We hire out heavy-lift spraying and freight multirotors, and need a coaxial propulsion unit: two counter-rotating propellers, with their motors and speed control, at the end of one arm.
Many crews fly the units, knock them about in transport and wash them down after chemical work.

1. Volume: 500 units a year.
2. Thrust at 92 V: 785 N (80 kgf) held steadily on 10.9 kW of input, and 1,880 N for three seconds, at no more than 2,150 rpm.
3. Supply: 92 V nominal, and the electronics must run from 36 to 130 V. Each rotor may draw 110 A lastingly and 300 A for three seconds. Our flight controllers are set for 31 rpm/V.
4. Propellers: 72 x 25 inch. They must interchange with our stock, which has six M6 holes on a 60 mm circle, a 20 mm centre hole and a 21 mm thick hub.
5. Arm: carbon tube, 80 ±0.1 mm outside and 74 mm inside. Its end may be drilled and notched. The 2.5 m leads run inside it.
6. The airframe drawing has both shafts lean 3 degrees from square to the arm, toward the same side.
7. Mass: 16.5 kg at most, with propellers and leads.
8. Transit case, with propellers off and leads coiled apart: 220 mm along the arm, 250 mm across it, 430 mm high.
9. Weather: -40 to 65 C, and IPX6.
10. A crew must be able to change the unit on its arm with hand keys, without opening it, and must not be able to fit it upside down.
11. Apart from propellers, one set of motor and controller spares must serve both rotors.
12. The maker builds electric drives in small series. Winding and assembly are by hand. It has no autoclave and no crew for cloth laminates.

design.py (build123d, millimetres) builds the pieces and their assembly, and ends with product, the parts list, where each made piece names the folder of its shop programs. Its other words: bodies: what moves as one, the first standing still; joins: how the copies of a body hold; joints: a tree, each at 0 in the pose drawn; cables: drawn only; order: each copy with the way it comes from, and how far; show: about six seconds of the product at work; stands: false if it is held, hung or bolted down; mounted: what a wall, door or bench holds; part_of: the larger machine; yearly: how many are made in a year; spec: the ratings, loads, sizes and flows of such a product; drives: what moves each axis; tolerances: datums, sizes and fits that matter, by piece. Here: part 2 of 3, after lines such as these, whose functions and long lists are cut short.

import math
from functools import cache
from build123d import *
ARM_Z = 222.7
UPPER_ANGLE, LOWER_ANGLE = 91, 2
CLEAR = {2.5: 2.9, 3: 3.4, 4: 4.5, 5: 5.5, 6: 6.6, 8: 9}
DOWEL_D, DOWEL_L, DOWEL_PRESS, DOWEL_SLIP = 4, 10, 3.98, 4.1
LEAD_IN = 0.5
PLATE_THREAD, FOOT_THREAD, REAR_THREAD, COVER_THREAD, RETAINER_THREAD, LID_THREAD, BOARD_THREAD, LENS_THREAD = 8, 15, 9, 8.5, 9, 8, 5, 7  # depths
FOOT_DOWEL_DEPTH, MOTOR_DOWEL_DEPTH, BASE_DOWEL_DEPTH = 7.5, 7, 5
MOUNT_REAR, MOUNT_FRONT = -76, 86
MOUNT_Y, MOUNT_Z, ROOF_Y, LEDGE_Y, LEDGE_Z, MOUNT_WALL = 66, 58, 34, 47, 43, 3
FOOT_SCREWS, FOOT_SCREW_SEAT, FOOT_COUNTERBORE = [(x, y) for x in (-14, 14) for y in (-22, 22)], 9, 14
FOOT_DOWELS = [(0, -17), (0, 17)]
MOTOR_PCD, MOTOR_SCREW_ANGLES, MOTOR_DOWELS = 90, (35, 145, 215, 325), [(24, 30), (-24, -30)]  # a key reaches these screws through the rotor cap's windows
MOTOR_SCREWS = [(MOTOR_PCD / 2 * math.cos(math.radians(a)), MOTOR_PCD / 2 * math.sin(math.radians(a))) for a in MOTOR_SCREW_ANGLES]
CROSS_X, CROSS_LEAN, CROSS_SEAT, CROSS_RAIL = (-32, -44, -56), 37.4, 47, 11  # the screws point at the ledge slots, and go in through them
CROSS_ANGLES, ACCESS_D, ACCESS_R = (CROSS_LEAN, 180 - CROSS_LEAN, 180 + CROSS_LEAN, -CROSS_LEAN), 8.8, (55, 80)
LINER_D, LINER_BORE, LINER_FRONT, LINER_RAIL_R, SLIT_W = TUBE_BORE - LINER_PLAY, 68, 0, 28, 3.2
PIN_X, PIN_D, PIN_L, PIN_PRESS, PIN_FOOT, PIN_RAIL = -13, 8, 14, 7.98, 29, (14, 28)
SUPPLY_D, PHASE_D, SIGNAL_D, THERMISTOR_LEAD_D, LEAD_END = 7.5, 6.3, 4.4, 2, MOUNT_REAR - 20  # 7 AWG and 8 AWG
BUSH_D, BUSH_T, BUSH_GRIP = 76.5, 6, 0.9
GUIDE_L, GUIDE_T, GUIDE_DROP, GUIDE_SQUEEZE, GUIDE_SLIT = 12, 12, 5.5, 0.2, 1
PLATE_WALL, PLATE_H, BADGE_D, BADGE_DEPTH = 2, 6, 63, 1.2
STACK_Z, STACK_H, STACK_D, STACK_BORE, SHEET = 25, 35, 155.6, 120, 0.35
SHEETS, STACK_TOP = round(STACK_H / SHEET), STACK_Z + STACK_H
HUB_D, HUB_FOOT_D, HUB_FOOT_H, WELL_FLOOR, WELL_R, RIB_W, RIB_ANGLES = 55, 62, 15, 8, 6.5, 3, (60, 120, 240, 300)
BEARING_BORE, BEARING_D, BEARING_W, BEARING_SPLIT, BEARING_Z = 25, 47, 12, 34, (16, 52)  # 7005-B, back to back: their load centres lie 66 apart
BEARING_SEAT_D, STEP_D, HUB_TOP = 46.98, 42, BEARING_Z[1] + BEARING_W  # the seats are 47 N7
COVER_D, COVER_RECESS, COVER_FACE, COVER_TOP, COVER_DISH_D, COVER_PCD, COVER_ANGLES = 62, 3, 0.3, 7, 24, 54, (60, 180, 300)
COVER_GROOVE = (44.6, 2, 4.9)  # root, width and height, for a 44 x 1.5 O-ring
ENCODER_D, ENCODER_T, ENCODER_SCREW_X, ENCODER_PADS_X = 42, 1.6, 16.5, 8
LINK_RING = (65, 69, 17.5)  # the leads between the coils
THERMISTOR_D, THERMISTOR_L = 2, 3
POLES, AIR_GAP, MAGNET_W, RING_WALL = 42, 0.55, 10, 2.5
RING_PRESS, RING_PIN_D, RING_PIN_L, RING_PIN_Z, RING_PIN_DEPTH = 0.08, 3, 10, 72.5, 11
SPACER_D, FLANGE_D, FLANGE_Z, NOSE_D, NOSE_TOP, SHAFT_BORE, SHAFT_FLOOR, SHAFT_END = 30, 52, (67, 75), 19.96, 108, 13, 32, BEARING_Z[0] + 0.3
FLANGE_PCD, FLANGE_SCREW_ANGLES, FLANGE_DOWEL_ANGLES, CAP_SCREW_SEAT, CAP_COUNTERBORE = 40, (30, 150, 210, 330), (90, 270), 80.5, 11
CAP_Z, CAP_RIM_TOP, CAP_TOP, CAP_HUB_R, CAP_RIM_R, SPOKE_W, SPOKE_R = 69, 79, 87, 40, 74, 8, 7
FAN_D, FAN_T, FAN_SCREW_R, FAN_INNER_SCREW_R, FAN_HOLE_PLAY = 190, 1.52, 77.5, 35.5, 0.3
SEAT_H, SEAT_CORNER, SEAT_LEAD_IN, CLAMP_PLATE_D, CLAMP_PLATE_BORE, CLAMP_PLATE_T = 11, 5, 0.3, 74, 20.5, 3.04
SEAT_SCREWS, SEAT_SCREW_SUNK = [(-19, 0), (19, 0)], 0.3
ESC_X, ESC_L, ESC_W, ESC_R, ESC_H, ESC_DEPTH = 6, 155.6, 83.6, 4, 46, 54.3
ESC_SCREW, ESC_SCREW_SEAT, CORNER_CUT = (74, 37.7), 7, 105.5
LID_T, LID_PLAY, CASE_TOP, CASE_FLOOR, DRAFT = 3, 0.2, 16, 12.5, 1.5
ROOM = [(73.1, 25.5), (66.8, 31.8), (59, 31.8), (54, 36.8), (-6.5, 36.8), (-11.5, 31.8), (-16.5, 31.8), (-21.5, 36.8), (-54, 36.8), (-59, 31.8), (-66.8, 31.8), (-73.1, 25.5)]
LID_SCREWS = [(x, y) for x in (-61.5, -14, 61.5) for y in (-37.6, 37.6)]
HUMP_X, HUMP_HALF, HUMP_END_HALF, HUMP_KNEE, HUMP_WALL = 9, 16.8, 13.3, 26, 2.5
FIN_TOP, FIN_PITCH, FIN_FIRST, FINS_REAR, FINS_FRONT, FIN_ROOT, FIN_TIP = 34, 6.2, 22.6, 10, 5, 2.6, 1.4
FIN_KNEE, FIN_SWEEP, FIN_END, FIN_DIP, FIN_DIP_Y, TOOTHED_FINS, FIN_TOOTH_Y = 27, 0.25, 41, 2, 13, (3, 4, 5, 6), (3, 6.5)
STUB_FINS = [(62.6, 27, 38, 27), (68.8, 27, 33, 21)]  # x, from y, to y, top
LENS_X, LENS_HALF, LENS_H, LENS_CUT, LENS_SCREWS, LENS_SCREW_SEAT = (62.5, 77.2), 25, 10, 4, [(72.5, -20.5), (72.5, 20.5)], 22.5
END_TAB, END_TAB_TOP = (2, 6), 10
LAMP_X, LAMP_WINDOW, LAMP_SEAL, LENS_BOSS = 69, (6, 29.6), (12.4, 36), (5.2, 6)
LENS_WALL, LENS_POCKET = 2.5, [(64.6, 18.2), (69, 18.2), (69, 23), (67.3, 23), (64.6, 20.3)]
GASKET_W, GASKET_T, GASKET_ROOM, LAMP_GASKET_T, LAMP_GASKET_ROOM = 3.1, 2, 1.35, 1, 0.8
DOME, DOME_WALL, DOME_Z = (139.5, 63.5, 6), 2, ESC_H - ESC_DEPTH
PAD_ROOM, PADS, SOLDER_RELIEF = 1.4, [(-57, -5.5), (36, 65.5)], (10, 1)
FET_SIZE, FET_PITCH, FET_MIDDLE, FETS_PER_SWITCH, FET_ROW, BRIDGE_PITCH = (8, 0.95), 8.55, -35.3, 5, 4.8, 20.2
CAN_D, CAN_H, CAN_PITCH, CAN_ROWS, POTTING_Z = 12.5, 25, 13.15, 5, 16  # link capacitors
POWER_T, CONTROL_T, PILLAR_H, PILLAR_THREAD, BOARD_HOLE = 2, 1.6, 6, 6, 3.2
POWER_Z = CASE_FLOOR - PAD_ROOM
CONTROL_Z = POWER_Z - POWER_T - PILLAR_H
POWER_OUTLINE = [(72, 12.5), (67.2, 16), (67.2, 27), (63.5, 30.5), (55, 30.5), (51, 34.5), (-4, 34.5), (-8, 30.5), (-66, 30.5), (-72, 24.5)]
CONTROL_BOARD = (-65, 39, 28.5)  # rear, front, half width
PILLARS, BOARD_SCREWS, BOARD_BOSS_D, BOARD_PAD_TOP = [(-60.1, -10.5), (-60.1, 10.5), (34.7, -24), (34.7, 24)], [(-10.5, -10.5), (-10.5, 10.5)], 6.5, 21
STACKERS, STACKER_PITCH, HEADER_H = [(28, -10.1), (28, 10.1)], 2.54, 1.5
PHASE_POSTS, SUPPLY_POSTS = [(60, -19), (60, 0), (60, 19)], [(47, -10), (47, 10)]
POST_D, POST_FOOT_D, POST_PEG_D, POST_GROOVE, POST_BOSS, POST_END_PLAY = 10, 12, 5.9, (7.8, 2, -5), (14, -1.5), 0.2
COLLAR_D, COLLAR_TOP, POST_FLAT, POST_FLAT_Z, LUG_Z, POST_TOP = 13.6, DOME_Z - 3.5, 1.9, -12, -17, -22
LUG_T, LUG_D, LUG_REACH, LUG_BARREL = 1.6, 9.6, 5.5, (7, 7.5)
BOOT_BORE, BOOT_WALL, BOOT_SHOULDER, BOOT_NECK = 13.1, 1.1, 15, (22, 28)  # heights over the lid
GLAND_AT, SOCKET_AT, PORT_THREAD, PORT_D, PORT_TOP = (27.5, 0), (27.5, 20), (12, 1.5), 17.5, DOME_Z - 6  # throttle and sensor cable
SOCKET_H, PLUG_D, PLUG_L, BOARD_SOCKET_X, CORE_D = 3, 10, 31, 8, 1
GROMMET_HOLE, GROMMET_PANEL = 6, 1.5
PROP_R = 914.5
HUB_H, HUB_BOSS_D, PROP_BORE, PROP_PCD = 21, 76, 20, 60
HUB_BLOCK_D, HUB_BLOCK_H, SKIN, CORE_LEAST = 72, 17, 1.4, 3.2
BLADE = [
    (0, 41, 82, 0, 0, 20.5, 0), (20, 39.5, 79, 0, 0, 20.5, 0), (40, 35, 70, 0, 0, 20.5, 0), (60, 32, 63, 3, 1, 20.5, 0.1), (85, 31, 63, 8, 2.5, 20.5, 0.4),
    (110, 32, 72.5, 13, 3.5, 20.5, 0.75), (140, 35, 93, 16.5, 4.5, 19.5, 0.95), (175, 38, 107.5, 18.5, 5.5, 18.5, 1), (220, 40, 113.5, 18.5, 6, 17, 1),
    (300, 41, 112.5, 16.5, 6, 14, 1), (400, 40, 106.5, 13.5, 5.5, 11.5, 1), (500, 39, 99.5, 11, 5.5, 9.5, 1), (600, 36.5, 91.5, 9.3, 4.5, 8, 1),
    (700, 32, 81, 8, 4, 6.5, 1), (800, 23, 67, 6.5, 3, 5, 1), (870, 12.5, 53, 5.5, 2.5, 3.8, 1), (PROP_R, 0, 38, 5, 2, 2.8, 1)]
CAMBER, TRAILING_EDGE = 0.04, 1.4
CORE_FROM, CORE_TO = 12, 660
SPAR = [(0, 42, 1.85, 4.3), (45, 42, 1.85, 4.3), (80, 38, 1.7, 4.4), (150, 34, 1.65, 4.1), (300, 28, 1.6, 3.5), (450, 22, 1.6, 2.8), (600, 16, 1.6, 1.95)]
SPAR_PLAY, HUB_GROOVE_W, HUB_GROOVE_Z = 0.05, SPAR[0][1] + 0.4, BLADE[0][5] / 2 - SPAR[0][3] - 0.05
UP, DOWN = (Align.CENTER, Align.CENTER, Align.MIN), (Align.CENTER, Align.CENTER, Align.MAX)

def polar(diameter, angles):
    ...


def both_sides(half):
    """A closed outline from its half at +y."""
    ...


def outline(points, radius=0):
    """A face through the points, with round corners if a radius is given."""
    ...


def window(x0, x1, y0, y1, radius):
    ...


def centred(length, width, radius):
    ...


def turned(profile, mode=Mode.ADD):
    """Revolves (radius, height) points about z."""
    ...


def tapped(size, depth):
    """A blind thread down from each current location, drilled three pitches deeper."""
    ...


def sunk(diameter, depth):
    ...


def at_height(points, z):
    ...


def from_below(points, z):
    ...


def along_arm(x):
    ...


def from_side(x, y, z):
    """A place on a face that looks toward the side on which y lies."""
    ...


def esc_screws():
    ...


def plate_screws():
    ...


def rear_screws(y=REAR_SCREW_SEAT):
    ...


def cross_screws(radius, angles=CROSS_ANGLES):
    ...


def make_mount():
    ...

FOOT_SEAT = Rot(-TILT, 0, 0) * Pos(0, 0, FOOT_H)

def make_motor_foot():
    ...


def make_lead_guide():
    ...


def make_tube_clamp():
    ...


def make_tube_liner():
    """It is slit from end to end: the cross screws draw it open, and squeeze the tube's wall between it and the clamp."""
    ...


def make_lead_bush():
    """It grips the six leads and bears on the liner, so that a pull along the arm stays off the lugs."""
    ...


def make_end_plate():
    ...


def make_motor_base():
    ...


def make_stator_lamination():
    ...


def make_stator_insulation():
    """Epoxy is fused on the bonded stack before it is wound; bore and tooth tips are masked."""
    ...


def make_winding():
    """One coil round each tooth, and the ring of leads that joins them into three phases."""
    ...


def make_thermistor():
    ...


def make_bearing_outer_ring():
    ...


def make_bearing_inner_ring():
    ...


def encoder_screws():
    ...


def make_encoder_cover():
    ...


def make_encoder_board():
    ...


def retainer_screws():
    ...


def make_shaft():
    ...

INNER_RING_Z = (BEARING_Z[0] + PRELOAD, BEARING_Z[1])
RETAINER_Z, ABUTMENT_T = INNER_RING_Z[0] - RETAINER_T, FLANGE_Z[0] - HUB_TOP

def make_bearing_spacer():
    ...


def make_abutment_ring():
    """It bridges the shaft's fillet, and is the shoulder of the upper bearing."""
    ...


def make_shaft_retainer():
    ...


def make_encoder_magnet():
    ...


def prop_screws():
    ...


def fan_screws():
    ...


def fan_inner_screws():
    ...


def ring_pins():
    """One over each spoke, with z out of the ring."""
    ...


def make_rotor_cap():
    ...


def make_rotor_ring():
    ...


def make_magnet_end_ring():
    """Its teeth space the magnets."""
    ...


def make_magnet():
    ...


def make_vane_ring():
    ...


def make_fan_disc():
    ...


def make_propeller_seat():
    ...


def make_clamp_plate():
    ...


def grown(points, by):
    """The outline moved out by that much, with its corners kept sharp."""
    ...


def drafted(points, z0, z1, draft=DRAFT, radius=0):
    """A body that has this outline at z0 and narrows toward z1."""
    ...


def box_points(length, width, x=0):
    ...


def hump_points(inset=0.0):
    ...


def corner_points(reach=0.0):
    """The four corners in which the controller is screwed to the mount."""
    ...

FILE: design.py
def fin(x, toothed):
    """A fin across the case; its ends sweep toward the hump and drop, and its middle dips."""
    end, sweep = min(FIN_END, CORNER_CUT - 1.5 - abs(x)), math.copysign(FIN_SWEEP, HUMP_X - x)
    plan = lambda t, e: both_sides([(x + t / 2, FIN_KNEE), (x + t / 2 + sweep * (e - FIN_KNEE), e), (x - t / 2 + sweep * (e - FIN_KNEE), e), (x - t / 2, FIN_KNEE)])
    blank = Solid.make_loft([Pos(0, 0, z) * outline(plan(t, e)).outer_wire() for z, t, e in ((CASE_TOP - 0.5, FIN_ROOT, end), (FIN_TOP, FIN_TIP, end - 1))], ruled=True)
    low, (near, far) = FIN_TOP - FIN_DIP, FIN_TOOTH_Y
    teeth = [(near - 0.5, low), (near, FIN_TOP + 1), (far, FIN_TOP + 1), (far + 0.5, low)] if toothed else []
    edge = teeth + [(FIN_DIP_Y - 1, low), (FIN_DIP_Y + 2, FIN_TOP + 1), (FIN_KNEE - 1, FIN_TOP + 1), (end - 3.5, FIN_TOP - 4.5), (end + 1, FIN_TOP - 13), (end + 1, CASE_TOP - 1)]
    return blank & Solid.extrude(Plane.YZ.offset(x - 8) * outline(edge + [(-y, z) for y, z in edge[::-1]]), (16, 0, 0))


def fins():
    rear = [fin(HUMP_X - FIN_FIRST - k * FIN_PITCH, k in TOOTHED_FINS) for k in range(FINS_REAR)]
    front = [fin(HUMP_X + FIN_FIRST + k * FIN_PITCH, False) for k in range(FINS_FRONT)]
    stubs = [drafted([(x - FIN_ROOT / 2, s * y0), (x + FIN_ROOT / 2, s * y0), (x + FIN_ROOT / 2, s * y1), (x - FIN_ROOT / 2, s * y1)], CASE_TOP - 0.5, top, 2) for x, y0, y1, top in STUB_FINS for s in (1, -1)]
    return rear + front + stubs


@cache
def case_outside():
    """The case as the die's outer half forms it, still solid."""
    body, ribs = drafted(box_points(ESC_L, ESC_W), LID_T, CASE_TOP, radius=ESC_R), fins()
    with BuildPart() as case:
        add([body, drafted(hump_points(), LID_T, ESC_H), drafted(box_points(*END_TAB, ESC_L / 2), LID_T, END_TAB_TOP)])
        add([drafted(corner, CASE_TOP + 1, ESC_SCREW_SEAT, 2) for corner in corner_points(-0.5)], mode=Mode.SUBTRACT)
        add(ribs)
        add([Pos(0, y) * drafted(box_points(FIN_PITCH, 8, x), CASE_TOP - 0.5, BOARD_PAD_TOP, 3) for x, y in PILLARS + BOARD_SCREWS])
        fields = [[(HUMP_X + u, s * v) for u, v in ((13, 1.5), (13, HUMP_KNEE), (10.5, 38), (-10.5, 38), (-13, HUMP_KNEE), (-13, 1.5))] for s in (1, -1)]
        extrude([Pos(0, 0, ESC_H) * outline(field, 2) for field in fields], -0.4, mode=Mode.SUBTRACT)
        extrude(Pos(LAMP_X, 0, CASE_TOP) * centred(LAMP_SEAL[0] + 0.6, LAMP_SEAL[1] + 0.6, 2.3), -LAMP_GASKET_ROOM, mode=Mode.SUBTRACT)
    return case.part


def hump_room():
    return drafted([(x, max(min(y, 36), -36)) for x, y in hump_points(HUMP_WALL)], CASE_FLOOR - 0.5, ESC_H - HUMP_WALL, 1.8, 2)


@cache
def case_room():
    """What the die's inner half forms: the room for the boards, the hump's room for the capacitors, and the lamp's window."""
    lamp = drafted(box_points(*LAMP_WINDOW, LAMP_X), CASE_FLOOR - 0.5, CASE_TOP - LAMP_GASKET_ROOM, 3, 1.5)
    with BuildPart() as room:
        add([drafted(both_sides(ROOM), LID_T, CASE_FLOOR, 3, 1.5), hump_room(), lamp])
        with at_height(PILLARS + BOARD_SCREWS, POWER_Z):
            Cone(BOARD_BOSS_D / 2, BOARD_BOSS_D / 2 + 0.1, PAD_ROOM, align=UP, mode=Mode.SUBTRACT)
        with at_height(PHASE_POSTS + SUPPLY_POSTS, CASE_FLOOR):
            Cone(SOLDER_RELIEF[0] / 2, SOLDER_RELIEF[0] / 2 - 0.3, SOLDER_RELIEF[1], align=UP)
        with at_height(LENS_SCREWS, LENS_BOSS[1]):
            Cone(LENS_BOSS[0] / 2, LENS_BOSS[0] / 2 + 0.3, CASE_FLOOR - LENS_BOSS[1], align=UP, mode=Mode.SUBTRACT)
    return room.part


def case_feet():
    """Four corner feet reach past the lid to the mount."""
    rim = centred(ESC_L, ESC_W, ESC_R)
    return [Solid.extrude(Pos(0, 0, LID_T) * (outline(corner) & rim).face(), (0, 0, -LID_T)) for corner in corner_points()]


@cache
def case_casting():
    with BuildPart() as case:
        add([case_outside(), *case_feet()])
        add(case_room(), mode=Mode.SUBTRACT)
    return case.part


def make_controller_case():
    with BuildPart() as case:
        add(case_casting())
        with at_height(esc_screws(), ESC_SCREW_SEAT):
            sunk(CLEAR[4], ESC_SCREW_SEAT)
        with from_below(LID_SCREWS, LID_T):
            tapped(3, LID_THREAD)
        with from_below(PILLARS + BOARD_SCREWS, POWER_Z):
            tapped(3, BOARD_THREAD)
        with at_height(LENS_SCREWS, CASE_TOP):
            tapped(2.5, LENS_THREAD)
    return case.part


def gasket_points(by):
    return grown(both_sides(ROOM), by)


def lid_hollow():
    length, width, corner = DOME
    with BuildPart() as hollow:
        add(drafted(box_points(length - 2 * DOME_WALL, width - 2 * DOME_WALL), LID_T, DOME_Z + DOME_WALL, 1, corner - DOME_WALL))
        with at_height(PHASE_POSTS + SUPPLY_POSTS, DOME_Z + DOME_WALL):
            Cone(POST_BOSS[0] / 2, POST_BOSS[0] / 2 - 0.15, POST_BOSS[1] - DOME_Z - DOME_WALL, align=UP, mode=Mode.SUBTRACT)
    return hollow.part


def lid_groove():
    groove = outline(gasket_points(GASKET_W + 0.15), 1.5) - outline(gasket_points(-0.15), 1.5)
    return Solid.extrude(Pos(0, 0, LID_T) * groove.face(), (0, 0, -GASKET_ROOM))


def post_holes():
    """Each with a lead-in for the post's O-ring."""
    with BuildPart() as holes:
        with at_height(PHASE_POSTS + SUPPLY_POSTS, POST_BOSS[1]):
            Cone(POST_D / 2 + 0.06, POST_D / 2 + 0.16, POST_BOSS[1] - COLLAR_TOP, align=DOWN)
            Cone(POST_D / 2 + 0.1, POST_D / 2 + 0.45, 1, align=DOWN)
    return holes.part


@cache
def lid_outside():
    length, width, corner = DOME
    with BuildPart() as lid:
        extrude(centred(ESC_L - 2 * LID_PLAY, ESC_W - 2 * LID_PLAY, ESC_R), LID_T)
        extrude([outline(points) for points in corner_points(-0.5)], LID_T, mode=Mode.SUBTRACT)
        add(drafted(box_points(length, width), 0, DOME_Z, 1, corner))
        with from_below(PHASE_POSTS + SUPPLY_POSTS, DOME_Z):
            Cone(COLLAR_D / 2, COLLAR_D / 2 - 0.06, DOME_Z - COLLAR_TOP, align=UP)  # the boots are stretched over these
        with from_below([GLAND_AT, SOCKET_AT], DOME_Z):
            Cone(PORT_D / 2 + 0.15, PORT_D / 2, DOME_Z - PORT_TOP, align=UP)
        with Locations(LID_SCREWS):
            Cone(CLEAR[3] / 2 + 0.1, CLEAR[3] / 2, LID_T, align=UP, mode=Mode.SUBTRACT)
    return lid.part


def make_controller_lid():
    outside, inside = lid_outside(), [lid_hollow(), lid_groove(), post_holes()]
    with BuildPart() as lid:
        add(outside)
        add(inside, mode=Mode.SUBTRACT)
        with from_below([GLAND_AT, SOCKET_AT], PORT_TOP):
            sunk(PORT_THREAD[0], DOME_Z + DOME_WALL - PORT_TOP)
    return lid.part


def gasket_face():
    return (outline(gasket_points(GASKET_W), 1.5) - outline(gasket_points(0), 1.5)).face()


def make_lid_gasket():
    with BuildPart() as gasket:
        extrude(gasket_face(), GASKET_T, dir=(0, 0, 1))
    return gasket.part


def lamp_gasket_face():
    return (centred(*LAMP_SEAL, 2) - centred(*LAMP_WINDOW, 1.5)).face()


def make_lamp_gasket():
    with BuildPart() as gasket:
        extrude(lamp_gasket_face(), LAMP_GASKET_T, dir=(0, 0, 1))
    return gasket.part


def fet_row():
    return [FET_MIDDLE + FET_PITCH * (k - (FETS_PER_SWITCH - 1) / 2) for k in range(FETS_PER_SWITCH)]


def cans():
    return [(HUMP_X + side * CAN_PITCH / 2, CAN_PITCH * (k - (CAN_ROWS - 1) / 2)) for side in (-1, 1) for k in range(CAN_ROWS)]


def pad_face(rear, front):
    with BuildSketch() as pad:
        add(outline(grown(both_sides(POWER_OUTLINE), -0.3)))
        add(window(rear, front, -ESC_W, ESC_W, 0), mode=Mode.INTERSECT)
        with Locations(PILLARS + BOARD_SCREWS):
            Circle(BOARD_BOSS_D / 2 + 0.2, mode=Mode.SUBTRACT)
    return pad.face()


def make_bridge_gap_filler():
    """It fills the gap between board and case, and lies 0.45 thick on the MOSFETs' cooling faces."""
    face, (side, height) = pad_face(*PADS[0]), FET_SIZE
    with BuildPart() as pad:
        extrude(face, PAD_ROOM, dir=(0, 0, 1))
        with Locations([(x, band * BRIDGE_PITCH + row * FET_ROW) for x in fet_row() for band in (-1, 0, 1) for row in (-1, 1)]):
            Box(side, side, height, align=UP, mode=Mode.SUBTRACT)
    return pad.part


def make_terminal_gap_filler():
    face = pad_face(*PADS[1])
    with BuildPart() as pad:
        extrude(face, PAD_ROOM, dir=(0, 0, 1))
    return pad.part


def make_capacitor_potting():
    """It fills the hump round the ten cans, holds them, and takes their heat to the case."""
    room = hump_room()
    with BuildPart() as potting:
        add(room)
        split(bisect_by=Plane.XY.offset(POTTING_Z), keep=Keep.TOP)
        with at_height(cans(), POWER_Z):
            Cylinder(CAN_D / 2, CAN_H, align=UP, mode=Mode.SUBTRACT)
    return potting.part


def flipped(points):
    """Places in a board's own frame: it lies in the case with its top toward the lid."""
    return [(x, -y) for x, y in points]


def make_power_board():
    with BuildPart() as board:
        extrude(outline(both_sides(POWER_OUTLINE)), POWER_T)
        with Locations(flipped(PILLARS + BOARD_SCREWS)):
            Hole(BOARD_HOLE / 2)
        with Locations(flipped(PHASE_POSTS + SUPPLY_POSTS)):
            Hole(POST_PEG_D / 2 + 0.05)
    return board.part


def make_control_board():
    rear, front, half = CONTROL_BOARD
    with BuildPart() as board:
        extrude(window(rear, front, -half, half, 3), CONTROL_T)
        with Locations(flipped(PILLARS)):
            Hole(BOARD_HOLE / 2)
    return board.part


def post_height(z):
    """A height in the controller, as measured on a post from the board's face."""
    return POWER_Z - POWER_T - z


def post_profile():
    """From the peg that is soldered into the board, past the shoulder that the lid holds down, to the tip."""
    r, (root, width, middle) = POST_D / 2, POST_GROOVE
    shoulder, groove, tip = post_height(POST_BOSS[1]) - POST_END_PLAY, post_height(middle), post_height(POST_TOP)
    return [(POST_PEG_D / 2, 0.3 - POWER_T), (POST_PEG_D / 2, 0), (POST_FOOT_D / 2, 0), (POST_FOOT_D / 2, shoulder), (r, shoulder), (r, groove - width / 2),
            (root / 2, groove - width / 2), (root / 2, groove + width / 2), (r, groove + width / 2), (r, tip - LEAD_IN), (r - LEAD_IN, tip)]


def make_terminal_post():
    """The lug lies on a flat and its screw runs across the post, so the screw's torque bears on lid and board, and doesn't twist the solder."""
    profile = post_profile()
    with BuildPart() as post:
        turned([(0, profile[0][1]), *profile, (0, profile[-1][1])])
        with Locations((POST_FLAT, 0, post_height(POST_FLAT_Z))):
            Box(POST_D, POST_D, POST_FLAT_Z - POST_TOP, align=(Align.MIN, Align.CENTER, Align.MIN), mode=Mode.SUBTRACT)
        with Locations(Location((POST_FLAT, 0, post_height(LUG_Z)), (0, 90, 0))):
            sunk(5, POST_D)
    return post.part


def lens_plan():
    (rear, front), cut = LENS_X, LENS_CUT
    return both_sides([(front, LENS_HALF - 1.5), (front - 1.5, LENS_HALF), (rear + cut, LENS_HALF), (rear, LENS_HALF - cut)])


def lens_hollow():
    """The room over the lamp, and a pocket beside each screw."""
    ends = [[(x, s * y) for x, y in LENS_POCKET] for s in (1, -1)]
    return [drafted(points, CASE_TOP, CASE_TOP + LENS_H - LENS_WALL, 1, 0.8) for points in (box_points(LAMP_WINDOW[0] + 2.6, LAMP_WINDOW[1] + 3, LAMP_X + 0.6), *ends)]


def make_lamp_lens():
    with BuildPart() as lens:
        add(drafted(lens_plan(), CASE_TOP, CASE_TOP + LENS_H, 2, 2))
        fillet(lens.edges().group_by(Axis.Z)[-1], 1)
        add(lens_hollow(), mode=Mode.SUBTRACT)
        with at_height(LENS_SCREWS, LENS_SCREW_SEAT):
            Cone(2.5, 2.7, LENS_H, align=UP, mode=Mode.SUBTRACT)
            Cone(CLEAR[2.5] / 2, CLEAR[2.5] / 2 + 0.1, LENS_SCREW_SEAT - CASE_TOP, align=DOWN, mode=Mode.SUBTRACT)
    return lens.part


# Bought parts
def shank(size, length):
    turned([(0, 0), (size / 2, 0), (size / 2, 0.1 * size - length), (0.4 * size, -length), (0, -length)])


def socket(across, top, depth):
    extrude(Pos(0, 0, top) * outline(polar(across / math.cos(math.radians(30)), range(0, 360, 60))), -depth, mode=Mode.SUBTRACT)


def cap_screw(size, length):
    """ISO 4762"""
    head, key = {2.5: (4.5, 2), 3: (5.5, 2.5), 4: (7, 3), 5: (8.5, 4), 6: (10, 5), 8: (13, 6)}[size]
    with BuildPart() as screw:
        shank(size, length)
        turned([(0, 0), (head / 2, 0), (head / 2, 0.9 * size), (head / 2 - 0.09 * size, size), (0, size)])
        socket(key, size, 0.55 * size)
    return screw.part


def button_screw(size, length):
    """ISO 7380"""
    head, key, high = 1.9 * size, {3: 2, 5: 3}[size], 0.55 * size
    with BuildPart() as screw:
        shank(size, length)
        with BuildSketch(Plane.XZ):
            with BuildLine():
                Polyline((0.2 * head, high), (0, high), (0, 0), (head / 2, 0), (head / 2, 0.15 * high))
                RadiusArc((head / 2, 0.15 * high), (0.2 * head, high), -0.6 * head)
            make_face()
        revolve()
        socket(key, high, 0.6 * high)
    return screw.part


def countersunk_screw(size, length):
    """ISO 10642"""
    with BuildPart() as screw:
        shank(size, length)
        turned([(0, 0), (1.12 * size, 0), (size / 2, -0.62 * size), (0, -0.62 * size)])
        socket({3: 2, 4: 2.5}[size], 0, 0.44 * size)
    return screw.part


def dowel(diameter, length):
    """ISO 2338"""
    with BuildPart() as pin:
        Cylinder(diameter / 2, length, align=UP)
        chamfer(pin.edges().filter_by(GeomType.CIRCLE), diameter / 10)
    return pin.part


def make_pillar():
    with BuildPart() as pillar:
        extrude(outline(polar(5.5 / math.cos(math.radians(30)), range(30, 390, 60))), PILLAR_H)
        shank(3, PILLAR_THREAD)
        with Locations((0, 0, PILLAR_H)):
            sunk(3, PILLAR_H - 1.5)
    return pillar.part


def make_stacking_header():
    with BuildPart() as header:
        Box(4 * STACKER_PITCH, 2 * STACKER_PITCH, HEADER_H, align=UP)
        with GridLocations(STACKER_PITCH, STACKER_PITCH, 4, 2):
            Box(0.64, 0.64, HEADER_H + 3, align=UP)
    return header.part


def make_stacking_socket():
    with BuildPart() as socket_strip:
        Box(4 * STACKER_PITCH, 2 * STACKER_PITCH, PILLAR_H - HEADER_H, align=UP)
        with GridLocations(STACKER_PITCH, STACKER_PITCH, 4, 2):
            Box(0.8, 0.8, 3.5, align=UP, mode=Mode.SUBTRACT)
    return socket_strip.part


def make_grommet():
    with BuildPart() as grommet:
        with Locations((0, 0, 0.75), (0, 0, -GROMMET_PANEL - 0.75)):
            Cylinder(9 / 2, 1.5)
        fillet(grommet.edges(), 0.6)
        Cylinder(GROMMET_HOLE / 2, GROMMET_PANEL, align=DOWN)
        Hole(4 / 2)
    return grommet.part


def o_ring(bore, cord):
    with BuildPart() as ring:
        Torus((bore + cord) / 2, cord / 2)
    return ring.part


def make_shaft_plug():
    """It keeps rain out of the shaft's bore, in which its four thin ribs bend back."""
    with BuildPart() as plug:
        Cylinder(16 / 2, 3, align=UP)
        fillet(plug.edges().group_by(Axis.Z)[-1], 1.2)
        Cylinder(SHAFT_BORE / 2 - 1.2, 11, align=DOWN)
        with Locations([(0, 0, -2.4 * k) for k in range(1, 5)]):
            Cylinder(SHAFT_BORE / 2 + 0.2, 0.9, align=UP)
        sunk(SHAFT_BORE - 4.8, 11)
    return plug.part


def make_ring_pin():
    """ISO 8752"""
    with BuildPart() as pin:
        Cylinder(RING_PIN_D / 2, RING_PIN_L, align=DOWN)
        chamfer(pin.edges().filter_by(GeomType.CIRCLE), 0.6, 0.3)
        Hole(0.3 * RING_PIN_D)
        Box(0.36, RING_PIN_D, RING_PIN_L, align=(Align.CENTER, Align.MAX, Align.MAX), mode=Mode.SUBTRACT)
    return pin.part


def hexagon(across, height):
    extrude(outline(polar(across / math.cos(math.radians(30)), range(0, 360, 60))), height)


def make_gland():
    with BuildPart() as gland:
        turned([(0, -8), (6, -8), (6, 5.5), (8.4, 5.5), (8.4, 16), (7.95, 17.1), (6, 22), (0, 22)])
        hexagon(15, 3.5)
        Hole(SIGNAL_D / 2)
    return gland.part


def make_sensor_socket():
    """Its flange has a sealing ring under it; eight loose cores leave its back."""
    with BuildPart() as body:
        turned([(0, -8), (PORT_THREAD[0] / 2, -8), (PORT_THREAD[0] / 2, 0), (4, 0), (4, SOCKET_H + 6), (0, SOCKET_H + 6)])
        hexagon(14, SOCKET_H)
        with from_below([(0, 0)], -8):
            sunk(7, 4)
    return body.part


def make_sensor_plug():
    with BuildPart() as plug:
        turned([(0, 6), (4, 6), (4, 0), (PLUG_D / 2, 0), (PLUG_D / 2, 9), (PLUG_D / 2 - 0.5, 9), (PLUG_D / 2 - 0.5, PLUG_L - 9), (3.2, PLUG_L), (0, PLUG_L)])
    return plug.part


def make_lug():
    """The eye is at the origin, and the barrel lies along x."""
    barrel, length = LUG_BARREL
    with BuildPart() as lug:
        with BuildSketch():
            Circle(LUG_D / 2)
            Rectangle(LUG_REACH + 1.5, barrel - 0.5, align=(Align.MIN, Align.CENTER))
            Circle(5.3 / 2, mode=Mode.SUBTRACT)
        extrude(amount=LUG_T)
        with Locations(Location((LUG_REACH + length, 0, -POST_FLAT), (0, 90, 0))):
            Cylinder(barrel / 2, length, align=DOWN)
            sunk(barrel - 2, length - 1.5)
    return lug.part


def terminal_boot(lead):
    """It slides down the lead over lug and screw, and seals at both ends: stretched over the lid's collar, and over the lead's jacket."""
    skirt, neck, (throat, top) = BOOT_BORE / 2, BUSH_GRIP * lead / 2, BOOT_NECK
    inside = [(skirt, 0), (skirt, BOOT_SHOULDER), (LUG_BARREL[0] / 2 + 0.2, throat), (neck, throat + 0.6), (neck, top)]
    with BuildPart() as boot:
        turned(inside + [(neck + BOOT_WALL, top), (LUG_BARREL[0] / 2 + 0.2 + BOOT_WALL, throat + 0.4), (skirt + BOOT_WALL, BOOT_SHOULDER + 0.4), (skirt + BOOT_WALL, 0)])
    return boot.part


def make_phase_boot():
    return terminal_boot(PHASE_D)


def make_supply_boot():
    return terminal_boot(SUPPLY_D)


# Propellers
def blade_row(x):
    """The blade's sizes at x, on a smooth curve through the rows; the second blade is the first turned half round."""
    r = abs(x)
    k = min(max(i for i, row in enumerate(BLADE) if row[0] <= r), len(BLADE) - 2)
    rate = lambda i: [(b - a) / (BLADE[i + 1][0] - BLADE[i][0]) for a, b in zip(BLADE[i], BLADE[i + 1])]
    slope = lambda i: [0] * 7 if i == 0 else rate(i - 1) if i == len(BLADE) - 1 else [2 * p * q / (p + q) if p * q > 0 else 0 for p, q in zip(rate(i - 1), rate(i))]
    h = BLADE[k + 1][0] - BLADE[k][0]
    t = (r - BLADE[k][0]) / h
    return [(1 + 2 * t) * (1 - t) ** 2 * a + t * (1 - t) ** 2 * h * p + t * t * (3 - 2 * t) * b + t * t * (t - 1) * h * q for a, b, p, q in zip(BLADE[k], BLADE[k + 1], slope(k), slope(k + 1))][1:]


def blade_point(x, s):
    """y, the mean line's z and half the thickness, at the share s of the width behind the leading edge."""
    lead, width, twist, rise, thick, foil = blade_row(x)
    naca = 5 * (0.2969 * s ** 0.5 - 0.126 * s - 0.3516 * s ** 2 + 0.2843 * s ** 3 - 0.1036 * s ** 4)
    full = (1 - abs(2 * s - 1) ** 10) ** 0.4
    half = (1 - foil) * thick / 2 * full + foil * ((thick - TRAILING_EDGE) * naca + TRAILING_EDGE / 2 * full ** 0.5)
    return lead - width * s, rise - width * s * math.tan(math.radians(twist)) + foil * CAMBER * width * 4 * s * (1 - s), max(half, 0)


def core_edge(x, thin, thick=0.3):
    """The share of the width, toward the leading (0) or trailing edge (1), at which the blade gets too thin for a core."""
    for _ in range(20):
        middle = (thin + thick) / 2
        thin, thick = (thin, middle) if blade_point(x, middle)[2] > SKIN + CORE_LEAST / 2 else (middle, thick)
    return thick


def blade_section(x, hand, core=False):
    """Upper and lower curve across the blade, from +y to -y. The core lies one skin inside, where there is room for it."""
    first, last, spots = 0, 1, [(1 - math.cos(math.pi * k / 20)) / 2 for k in range(21)]
    if core:
        first, last = core_edge(x, 0) + 3 / blade_row(x)[1], core_edge(x, 1) - 3 / blade_row(x)[1]
    curves = []
    for side in (1, -1):
        points = []
        for f in spots:
            y, z, half = blade_point(x, first + (last - first) * f)
            half = (half - SKIN) * (1 - abs(2 * f - 1) ** 16) ** 0.5 if core else half * (0 < f < 1)
            points.append((x, y * hand * math.copysign(1, x), z + side * half))
        curves.append(Edge.make_spline(sorted(points, key=lambda p: -p[1]), parameters=list(range(21))))
    return Face(Wire(curves))


def stations(first, last, count):
    """Close together at the root, further apart outboard."""
    return [first + (last - first) * (0.25 * k / count + 0.75 * (k / count) ** 2) for k in range(count + 1)]


@cache
def blade_body(hand):
    out = stations(0, PROP_R, 30)
    return Solid.make_loft([blade_section(x, hand).outer_wire() for x in [-x for x in out[:0:-1]] + out])


@cache
def core_body(hand):
    return Solid.make_loft([blade_section(x, hand, core=True).outer_wire() for x in stations(CORE_FROM, CORE_TO, 24)])


def spar_row(x):
    r = min(abs(x), SPAR[-1][0] - 1e-6)
    near, far = next((a, b) for a, b in zip(SPAR, SPAR[1:]) if r < b[0])
    return [a + (b - a) * (r - near[0]) / (far[0] - near[0]) for a, b in zip(near[1:], far[1:])]

def spar_section(x, hand, side, groove=False):
    """Across the spar that lies under the upper (side 1) or lower skin, or across its groove in the core."""
    (lead, chord, *_), (width, *depths), curves = blade_row(x), spar_row(x), []
    if groove:
        width, depths = width + 2 * SPAR_PLAY, (-2, depths[1] + SPAR_PLAY)
    for depth in depths:
        spots = [blade_point(x, (lead + width * (k / 4 - 0.5)) / chord) for k in range(5)]
        points = [(x, y * hand * math.copysign(1, x), z + side * (half - depth)) for y, z, half in spots]
        curves.append(Edge.make_spline(sorted(points, key=lambda p: -p[1]), parameters=list(range(5))))
    outer, inner = curves
    return Wire([outer, Edge.make_line(outer @ 1, inner @ 1), inner, Edge.make_line(inner @ 0, outer @ 0)])


def spar_loft(hand, side, groove=False):
    out = stations(0, SPAR[-1][0] + SPAR_PLAY * groove, 30)
    return Solid.make_loft([spar_section(x, hand, side, groove) for x in (out if groove else [-x for x in out[:0:-1]] + out)])


def spar(hand, side):
    """Plies of unidirectional tape that run unbroken from blade to blade, in a groove of the cores and of the hub block."""
    body = spar_loft(hand, side)
    with BuildPart() as plies:
        add(body)
        Cylinder(PROP_BORE / 2 + 0.1, HUB_H, mode=Mode.SUBTRACT)
        with PolarLocations(PROP_PCD / 2, 2):
            Cylinder(CLEAR[6] / 2, HUB_H, mode=Mode.SUBTRACT)
    return plies.part


def make_upper_spar_cw():
    return spar(-1, 1)


def make_lower_spar_cw():
    return spar(-1, -1)


def make_upper_spar_ccw():
    return spar(1, 1)


def make_lower_spar_ccw():
    return spar(1, -1)


def core_end_draft():
    """The two horns that reach round the hub block end on a drafted face."""
    return Solid.extrude(Plane.XZ.offset(HUB_BLOCK_D / 2 + 2) * outline([(CORE_FROM - 5, 0), (CORE_FROM, 0), (CORE_FROM + 1.5, 15), (CORE_FROM - 5, 15)]), (0, HUB_BLOCK_D + 4, 0))


@cache
def core_room(hand):
    """What a core and its share of the spars fill inside the skin."""
    with BuildPart() as room:
        add(core_body(hand))
        add(core_end_draft(), mode=Mode.SUBTRACT)
        Cylinder(HUB_BLOCK_D / 2, 2 * HUB_H, mode=Mode.SUBTRACT)
    return room.part


def blade_core(hand):
    room, grooves = core_room(hand), [spar_loft(hand, side, groove=True) for side in (1, -1)]
    with BuildPart() as core:
        add(room)
        add(grooves, mode=Mode.SUBTRACT)
    return core.part


def hub_boss():
    """The two flat faces that are clamped."""
    with BuildPart() as boss:
        turned([(0, -HUB_H / 2), (HUB_BOSS_D / 2, -HUB_H / 2), (HUB_BOSS_D / 2 + 0.4, 0), (HUB_BOSS_D / 2, HUB_H / 2), (0, HUB_H / 2)])
    return boss.part


def hub_holes(side):
    """Through the skin over (side 1) or under the hub block."""
    face = Rot(90 - 90 * side, 0, 0) * Pos(0, 0, HUB_BLOCK_H / 2)
    holes = [((0, 0), PROP_BORE + 0.2)] + [(at, CLEAR[6]) for at in prop_screws()]
    return [face * Pos(*at) * Solid.make_cone(size / 2, size / 2 + 0.1, (HUB_H - HUB_BLOCK_H) / 2) for at, size in holes]


def propeller(hand):
    """The skin runs unbroken from blade to blade, over and under the hub block and the spars."""
    boss, core = hub_boss(), core_room(hand)
    with BuildPart() as skin:
        add([blade_body(hand), boss])
        Cylinder(HUB_BLOCK_D / 2, HUB_BLOCK_H, mode=Mode.SUBTRACT)
        with PolarLocations(0, 2):
            add(core, mode=Mode.SUBTRACT)
        add(hub_holes(1) + hub_holes(-1), mode=Mode.SUBTRACT)
    return skin.part


def make_propeller_ccw():
    return propeller(1)


def make_propeller_cw():
    return propeller(-1)


def make_blade_core_ccw():
    return blade_core(1)


def make_blade_core_cw():
    return blade_core(-1)


def make_hub_block():
    with BuildPart() as block:
        Cylinder(HUB_BLOCK_D / 2, HUB_BLOCK_H)
        with Locations((0, 0, HUB_GROOVE_Z), Location((0, 0, -HUB_GROOVE_Z), (180, 0, 0))):
            Box(HUB_BLOCK_D, HUB_GROOVE_W, HUB_BLOCK_H, align=UP, mode=Mode.SUBTRACT)
        Hole(PROP_BORE / 2)
        with PolarLocations(PROP_PCD / 2, 6):
            Hole(CLEAR[6] / 2)
    return block.part


# Places
ARM = Pos(0, 0, ARM_Z)
FEET = [ARM * Pos(0, 0, MOUNT_Z), ARM * Pos(0, 0, -MOUNT_Z) * Rot(0, 180, 0)]
MOTORS = [FEET[0] * FOOT_SEAT, FEET[1] * FOOT_SEAT * Rot(0, 0, 180)]
ROTORS = [MOTORS[0] * Rot(0, 0, UPPER_ANGLE), MOTORS[1] * Rot(0, 0, LOWER_ANGLE)]
HUB_Z = CAP_TOP + SEAT_H
PROPELLERS = [ROTORS[0] * Pos(0, 0, HUB_Z + HUB_H / 2), ROTORS[1] * Pos(0, 0, HUB_Z + HUB_H / 2) * Rot(180, 0, 0)]
CONTROLLERS = [ARM * from_side(ESC_X, -MOUNT_Y, 0), ARM * from_side(ESC_X, MOUNT_Y, 0)]
END_PLATE = ARM * along_arm(MOUNT_FRONT).location
FLIP = Rot(180, 0, 0)
POSTS = PHASE_POSTS + SUPPLY_POSTS
# The phase screws point at the mount's open end, the supply screws at the controller's long sides.
TERMINALS = [esc * Pos(x, y) * Rot(0, 0, 0 if (x, y) in PHASE_POSTS else math.copysign(90, y)) for esc in CONTROLLERS for x, y in POSTS]
LUGS = [terminal * Pos(POST_FLAT, 0, LUG_Z) * Rot(0, 90, 0) for terminal in TERMINALS]
SIDES = [ARM, ARM * FLIP]
THERMISTOR_AT = (LINK_RING[0] + 2, -9, LINK_RING[2] - THERMISTOR_L)


def each(frames, piece, points=((0, 0),), z=0, turn=Location()):
    """The piece at every point, at the height z, in every frame."""
    return [frame * Pos(x, y, z) * turn * piece for frame in frames for x, y in points]


if __name__ == "__main__":
    m8_screw, m3_screw, m3_short_screw, pin = cap_screw(8, 25), button_screw(3, 10), button_screw(3, 5), dowel(DOWEL_D, DOWEL_L)
    lamination, magnet, cross_screw, m4_screw = make_stator_lamination(), make_magnet(), cap_screw(5, 20), cap_screw(4, 12)
    assembly = Compound(children=[
        ARM * make_mount(),  # Mount-1
        ARM * make_tube_clamp(),  # Tube clamp-1
        ARM * make_tube_liner(),  # Tube liner-1
        ARM * Pos(PIN_X, 0, PIN_FOOT) * dowel(PIN_D, PIN_L),  # Locating pin-1
        ARM * along_arm(LINER_FRONT).location * make_lead_bush(),  # Lead bush-1
        *[ARM * place * cross_screw for place in cross_screws(CROSS_SEAT)],  # Cross screw
        *[ARM * place * m4_screw for place in rear_screws()],  # Clamp screw
        END_PLATE * make_end_plate(),  # End plate-1
        *each([END_PLATE], countersunk_screw(3, 12), plate_screws(), PLATE_H),  # End plate screw
        *each(FEET, make_motor_foot()),  # Motor foot
        *each(FEET, pin, FOOT_DOWELS, FOOT_DOWEL_DEPTH - DOWEL_L),  # Foot dowel
        *each(FEET, m8_screw, FOOT_SCREWS, FOOT_SCREW_SEAT),  # Foot screw
        *each(FEET[:1] + [FEET[1] * Rot(0, 0, 180)], make_lead_guide(), z=-GUIDE_DROP),  # Lead guide
        *each(MOTORS, pin, MOTOR_DOWELS, -MOTOR_DOWEL_DEPTH),  # Motor dowel
        *each(MOTORS, make_motor_base()),  # Motor base
        *each(MOTORS, m8_screw, MOTOR_SCREWS, WELL_FLOOR),  # Motor screw
        *[motor * Pos(0, 0, STACK_Z + k * SHEET) * lamination for motor in MOTORS for k in range(SHEETS)],  # Stator lamination
        *each(MOTORS, make_stator_insulation()),  # Stator insulation
        *each(MOTORS, make_winding()),  # Stator winding
        *each(MOTORS, make_thermistor(), [THERMISTOR_AT[:2]], THERMISTOR_AT[2]),  # Thermistor
        *each([motor * Pos(0, 0, z) for motor in MOTORS for z in BEARING_Z], make_bearing_outer_ring()),  # Bearing outer ring
        *each([rotor * Pos(0, 0, z) for rotor in ROTORS for z in INNER_RING_Z], make_bearing_inner_ring()),  # Bearing inner ring
        *each(MOTORS, make_encoder_cover()),  # Encoder cover
        *each(MOTORS, o_ring(44, 1.5), z=COVER_GROOVE[2]),  # Cover seal
        *each(MOTORS, countersunk_screw(3, 10), polar(COVER_PCD, COVER_ANGLES), COVER_FACE, FLIP),  # Cover screw
        *each(MOTORS, make_encoder_board(), z=COVER_TOP),  # Encoder board
        *each(MOTORS, m3_short_screw, encoder_screws(), COVER_TOP + ENCODER_T),  # Encoder screw
        *each(MOTORS, make_grommet(), z=COVER_FACE, turn=FLIP),  # Cover grommet
        *each(ROTORS, make_shaft()),  # Shaft
        *each(ROTORS, make_shaft_plug(), z=NOSE_TOP),  # Shaft plug
        *each(ROTORS, make_abutment_ring(), z=HUB_TOP),  # Abutment ring
        *each(ROTORS, make_bearing_spacer(), z=INNER_RING_Z[0] + BEARING_W),  # Bearing spacer
        *each(ROTORS, make_shaft_retainer(), z=RETAINER_Z),  # Shaft retainer
        *each(ROTORS, countersunk_screw(4, 12), retainer_screws(), RETAINER_Z, FLIP),  # Retainer screw
        *each(ROTORS, make_encoder_magnet(), z=RETAINER_Z),  # Encoder magnet
        *each(ROTORS, pin, polar(FLANGE_PCD, FLANGE_DOWEL_ANGLES), FLANGE_Z[1] - DOWEL_L / 2),  # Drive dowel
        *each(ROTORS, make_rotor_cap()),  # Rotor cap
        *each(ROTORS, cap_screw(6, 14), polar(FLANGE_PCD, FLANGE_SCREW_ANGLES), CAP_SCREW_SEAT),  # Cap screw
        *each(ROTORS, make_rotor_ring()),  # Rotor ring
        *each([rotor * place for rotor in ROTORS for place in ring_pins()], make_ring_pin(), z=-0.1),  # Ring pin
        *each(ROTORS, make_magnet_end_ring()),  # Magnet end ring
        *[rotor * Rot(0, 0, 360 * k / POLES) * magnet for rotor in ROTORS for k in range(POLES)],  # Rotor magnet
        *each(ROTORS, make_vane_ring()),  # Fan vane ring
        *each(ROTORS, make_fan_disc(), z=CAP_TOP),  # Fan disc
        *each(ROTORS, button_screw(3, 16), fan_screws(), CAP_TOP + FAN_T),  # Fan screw
        *each(ROTORS, m3_screw, fan_inner_screws(), CAP_TOP + FAN_T),  # Fan centre screw
        *each(ROTORS, make_propeller_seat(), z=CAP_TOP),  # Propeller seat
        *each(ROTORS, countersunk_screw(4, 20), SEAT_SCREWS, HUB_Z - SEAT_SCREW_SUNK),  # Seat screw
        *each(PROPELLERS, make_hub_block()),  # Hub block
        *each([PROPELLERS[0], PROPELLERS[0] * Rot(0, 0, 180)], make_blade_core_cw()),  # Blade core CW
        *each([PROPELLERS[1], PROPELLERS[1] * Rot(0, 0, 180)], make_blade_core_ccw()),  # Blade core CCW
        PROPELLERS[0] * make_upper_spar_cw(),  # Upper spar CW-1
        PROPELLERS[0] * make_lower_spar_cw(),  # Lower spar CW-1
        PROPELLERS[1] * make_upper_spar_ccw(),  # Upper spar CCW-1
        PROPELLERS[1] * make_lower_spar_ccw(),  # Lower spar CCW-1
        PROPELLERS[0] * make_propeller_cw(),  # Propeller CW-1
        PROPELLERS[1] * make_propeller_ccw(),  # Propeller CCW-1
        *each(ROTORS, make_clamp_plate(), z=HUB_Z + HUB_H),  # Clamp plate
        *each(ROTORS, cap_screw(6, 45), prop_screws(), HUB_Z + HUB_H + CLAMP_PLATE_T),  # Propeller screw
        *each(CONTROLLERS, make_controller_case()),  # Controller case
        *each(CONTROLLERS, cap_screw(4, 14), esc_screws(), ESC_SCREW_SEAT),  # Controller screw
        *each(CONTROLLERS, make_bridge_gap_filler(), z=POWER_Z),  # Bridge gap filler
        *each(CONTROLLERS, make_terminal_gap_filler(), z=POWER_Z),  # Terminal gap filler
        *each(CONTROLLERS, make_capacitor_potting()),  # Capacitor potting
        *each(CONTROLLERS, make_power_board(), z=POWER_Z, turn=FLIP),  # Power board
        *each(TERMINALS, make_terminal_post(), z=POWER_Z - POWER_T, turn=FLIP),  # Terminal post
        *each(CONTROLLERS, o_ring(7.5, 1.5), POSTS, POST_GROOVE[2]),  # Post seal
        *each(CONTROLLERS, button_screw(3, 6), BOARD_SCREWS, POWER_Z - POWER_T, FLIP),  # Power board screw
        *each(CONTROLLERS, make_pillar(), PILLARS, POWER_Z - POWER_T, FLIP),  # Pillar
        *each(CONTROLLERS, make_stacking_header(), STACKERS, POWER_Z - POWER_T, FLIP),  # Stacking header
        *each(CONTROLLERS, make_stacking_socket(), STACKERS, POWER_Z - POWER_T - HEADER_H, FLIP),  # Stacking socket
        *each(CONTROLLERS, make_control_board(), z=CONTROL_Z, turn=FLIP),  # Control board
        *each(CONTROLLERS, m3_short_screw, PILLARS, CONTROL_Z - CONTROL_T, FLIP),  # Control board screw
        *each(CONTROLLERS, make_lid_gasket(), z=LID_T - GASKET_ROOM),  # Lid gasket
        *each(CONTROLLERS, make_controller_lid()),  # Controller lid
        *each(CONTROLLERS, m3_screw, LID_SCREWS, 0, FLIP),  # Lid screw
        *each(CONTROLLERS, make_gland(), [GLAND_AT], PORT_TOP, FLIP),  # Signal gland
        *each(CONTROLLERS, make_sensor_socket(), [SOCKET_AT], PORT_TOP, FLIP),  # Sensor socket
        *each(CONTROLLERS, make_sensor_plug(), [SOCKET_AT], PORT_TOP - SOCKET_H, FLIP),  # Sensor plug
        *each(LUGS, make_lug()),  # Cable lug
        *each(LUGS, button_screw(5, 8), z=LUG_T),  # Lug screw
        *each(CONTROLLERS, make_phase_boot(), PHASE_POSTS, DOME_Z, FLIP),  # Phase boot
        *each(CONTROLLERS, make_supply_boot(), SUPPLY_POSTS, DOME_Z, FLIP),  # Supply boot
        *each(CONTROLLERS, make_lamp_gasket(), [(LAMP_X, 0)], CASE_TOP - LAMP_GASKET_ROOM),  # Lamp gasket
        *each(CONTROLLERS, make_lamp_lens()),  # Lamp lens
        *each(CONTROLLERS, cap_screw(2.5, 12), LENS_SCREWS, LENS_SCREW_SEAT),  # Lens screw
    ])


# What the shop needs to know
def point(frame, x=0, y=0, z=0):
    return [round(v, 3) for v in (frame * Pos(x, y, z)).position]


def way(frame, x=0, y=0, z=1):
    return [round(v, 5) for v in ((frame * Pos(x, y, z)).position - frame.position).normalized()]


def of(name, side, count=1):
    """The copies of a piece in the first or second motor or controller."""
    return [f"{name}-{side * count + k + 1}" for k in range(count)]


def put(copies, direction=None, travel=0):
    return {"put": copies, "from": direction, "travel": travel} if direction else {"put": copies}


def in_place(copies, how="poured"):
    return {"put": copies, "in_place": how}


HANDS = ("CW", "CCW")


def spars(k):
    return [f"{side} spar {HANDS[k]}-1" for side in ("Upper", "Lower")]


def turning(k):
    counts = {"Shaft": 1, "Shaft plug": 1, "Abutment ring": 1, "Bearing inner ring": 2, "Bearing spacer": 1, "Shaft retainer": 1, "Retainer screw": 4, "Encoder magnet": 1, "Drive dowel": 2, "Rotor cap": 1,
              "Cap screw": 4, "Rotor ring": 1, "Ring pin": 6, "Magnet end ring": 1, "Rotor magnet": POLES, "Fan vane ring": 1, "Fan disc": 1, "Fan screw": 4, "Fan centre screw": 2, "Propeller seat": 1,
              "Seat screw": 2, "Hub block": 1, "Clamp plate": 1, "Propeller screw": 6}
    return [copy for name, count in counts.items() for copy in of(name, k, count)] + of(f"Blade core {HANDS[k]}", 0, 2) + spars(k) + of(f"Propeller {HANDS[k]}", 0)


def joins_of(k):
    one = lambda name: of(name, k)[0]
    to = lambda copies, other, how: [[copy, other, how] for copy in copies]
    sheets, cores = of("Stator lamination", k, SHEETS), of(f"Blade core {HANDS[k]}", 0, 2)
    return [
        *to(of("Foot dowel", k, 2) + of("Motor dowel", k, 2), one("Motor foot"), "press"), [one("Lead guide"), one("Motor foot"), "glue"],
        # The sheets are baked into one stack, whose whole bore is bonded to the base; varnish holds the winding
        *[[a, b, "glue"] for a, b in zip(sheets, [one("Motor base")] + sheets)],
        [one("Stator insulation"), sheets[-1], "glue"], [one("Stator winding"), one("Stator insulation"), "glue"], [one("Thermistor"), one("Stator winding"), "glue"],
        *to(of("Bearing outer ring", k, 2), one("Motor base"), "press"),
        *to(of("Bearing inner ring", k, 2) + of("Drive dowel", k, 2) + of("Shaft plug", k), one("Shaft"), "press"),
        [one("Encoder magnet"), one("Shaft retainer"), "glue"],
        *to([one("Magnet end ring"), *of("Rotor magnet", k, POLES)], one("Rotor ring"), "glue"),
        # The press centres the ring. The six pins, drilled through both, carry the torque when the cap shrinks in the cold: 165 N each at 80 N m.
        *to([one("Rotor ring"), *of("Ring pin", k, 6)], one("Rotor cap"), "press"),
        *to(cores + spars(k), one("Hub block"), "glue"), *[[cap, core, "glue"] for cap in spars(k) for core in cores],
        *[[f"Propeller {HANDS[k]}-1", insert, "overmould"] for insert in (one("Hub block"), *cores, *spars(k))],
        *to(of("Bridge gap filler", k) + of("Terminal gap filler", k) + of("Capacitor potting", k), one("Controller case"), "glue"),
        *to(of("Terminal post", k, 5) + of("Stacking header", k, 2), one("Power board"), "solder"),
        *to(of("Stacking socket", k, 2), one("Control board"), "solder"),
        *to(of("Phase boot", k, 3) + of("Supply boot", k, 2), one("Controller lid"), "press")]


def motor_groups(k):
    out, back, span, top = way(MOTORS[k]), way(MOTORS[k], z=-1), way(ROTORS[k], 1, 0, 0), way(PROPELLERS[k])
    outer, inner, cores = of("Bearing outer ring", k, 2), of("Bearing inner ring", k, 2), of(f"Blade core {HANDS[k]}", 0, 2)
    return [
        {"group": f"shaft {k + 1}", "steps": [put(of("Shaft", k)), put(of("Drive dowel", k, 2) + of("Shaft plug", k), out, 45), put(of("Abutment ring", k), back, 55)]},
        {"group": f"encoder {k + 1}", "steps": [put(of("Encoder cover", k)), put(of("Cover seal", k), out, 10), put(of("Cover grommet", k), back, 10), put(of("Encoder board", k), out, 10), put(of("Encoder screw", k, 2), out, 10)]},
        {"group": f"stator {k + 1}", "steps": [
            put(of("Motor base", k)), *[put([sheet], out, 45) for sheet in of("Stator lamination", k, SHEETS)], in_place(of("Stator insulation", k)), in_place(of("Stator winding", k), "wound"),
            put(of("Thermistor", k), back, 25), put([outer[1], inner[1]], out, 20), put(of("Bearing spacer", k), back, 60), put([outer[0], inner[0]], back, 35), put([f"@shaft {k + 1}"], out, 60),
            put(of("Shaft retainer", k), back, 20), put(of("Retainer screw", k, 4), back, 30), put(of("Encoder magnet", k), back, 20), put([f"@encoder {k + 1}"], back, 15), put(of("Cover screw", k, 3), back, 15)]},
        # The finished bell is balanced in two planes to G6.3, with putty under the cap's rim and on the end ring.
        {"group": f"bell {k + 1}", "steps": [put(of("Rotor ring", k)), put(of("Magnet end ring", k), back, 20), put(of("Rotor magnet", k, POLES), out, 55), put(of("Rotor cap", k), out, 15),
                                             *[put([pin], way(ROTORS[k] * place), 15) for pin, place in zip(of("Ring pin", k, 6), ring_pins())]]},
        {"group": f"propeller {k + 1}", "steps": [put(of("Hub block", k)), put(cores[:1], span, 30), put(cores[1:], [-v for v in span], 30),
                                                  put(spars(k)[:1], top, 45), put(spars(k)[1:], [-v for v in top], 45), put(of(f"Propeller {HANDS[k]}", 0), out, 45)]},
        {"group": f"foot {k + 1}", "steps": [put(of("Motor foot", k)), put(of("Foot dowel", k, 2) + of("Lead guide", k), way(FEET[k], z=-1), 15), put(of("Motor dowel", k, 2), out, 15)]}]


def motor_steps(k):
    out, up = way(MOTORS[k]), way(FEET[k])
    return [put([f"@foot {k + 1}"], up, 10), put(of("Foot screw", k, 4), up, 45), put([f"@stator {k + 1}"], out, 15), put(of("Motor screw", k, 4), out, 90), put([f"@bell {k + 1}"], out, 100),
            put(of("Cap screw", k, 4), out, 45), put(of("Fan vane ring", k), out, 40), put(of("Fan disc", k), out, 30), put(of("Fan screw", k, 4) + of("Fan centre screw", k, 2), out, 25),
            put(of("Propeller seat", k), out, 30), put(of("Seat screw", k, 2), out, 40)]


def propeller_steps(k):
    out = way(MOTORS[k])
    return [put([f"@propeller {k + 1}"], out, 45), put(of("Clamp plate", k), out, 15), put(of("Propeller screw", k, 6), out, 55)]


def controller_steps(k):
    """The two cables' cores are latched into their sockets while the lid lies beside the case."""
    out, back = way(CONTROLLERS[k]), way(CONTROLLERS[k], z=-1)
    supply = [put([of(name, k, 5)[n]], way(LUGS[5 * k + n]), 45) for n in (3, 4) for name in ("Cable lug", "Lug screw")]
    return [
        {"group": f"bridge {k + 1}", "steps": [put(of("Power board", k)), put(of("Terminal post", k, 5) + of("Stacking header", k, 2), back, 25), put(of("Post seal", k, 5), back, 20)]},
        {"group": f"control {k + 1}", "steps": [put(of("Control board", k)), put(of("Stacking socket", k, 2), out, 10)]},
        {"group": f"lid {k + 1}", "steps": [put(of("Controller lid", k)), put(of("Signal gland", k) + of("Sensor socket", k), back, 15), put(of("Lid gasket", k), out, 10)]},
        {"group": f"controller {k + 1}", "steps": [
            put(of("Controller case", k)), in_place(of("Bridge gap filler", k) + of("Terminal gap filler", k) + of("Capacitor potting", k)), put([f"@bridge {k + 1}"], back, 45),
            put(of("Power board screw", k, 2) + of("Pillar", k, 4), back, 25), put([f"@control {k + 1}"], back, 30), put(of("Control board screw", k, 4), back, 15), put([f"@lid {k + 1}"], back, 30),
            put(of("Lid screw", k, 6), back, 20), *supply, put(of("Supply boot", k, 2), back, 30), put(of("Lamp gasket", k), out, 35), put(of("Lamp lens", k), out, 35), put(of("Lens screw", k, 2), out, 40)]},
        put([f"@controller {k + 1}"], out, 45), put(of("Controller screw", k, 4), out, 55)]


def lead_steps(k):
    """The motor's leads are connected through the mount's open end, with a straight driver; each boot then slides down its lead."""
    inward = [24 * v for v in way(CONTROLLERS[k], z=-1)]
    return [{"put": of("Sensor plug", k), "path": [inward, [70, 0, 0]]}, *[put(of(name, k, 5)[:3], [1, 0, 0], 40) for name in ("Cable lug", "Lug screw")],
            {"put": of("Phase boot", k, 3), "path": [inward, [40, 0, 0]]}]


def arm_steps():
    """The finished module goes on its arm last, and stays shut: the liner sits in the tube's end, and the cross screws go in from outside, through the ledge slots."""
    rows = [cross_screws(CROSS_SEAT, [angle])[0] for angle in CROSS_ANGLES]
    return [put(["@liner"], [-1, 0, 0], 80), *[put(of("Cross screw", n, len(CROSS_X)), way(row), 65) for n, row in enumerate(rows)]]


def cable(diameter, finish, *stops):
    return {"d": diameter, "finish": finish, "through": [["frame", point(frame, *at), way(frame, *heading)] for frame, at, heading in stops]}
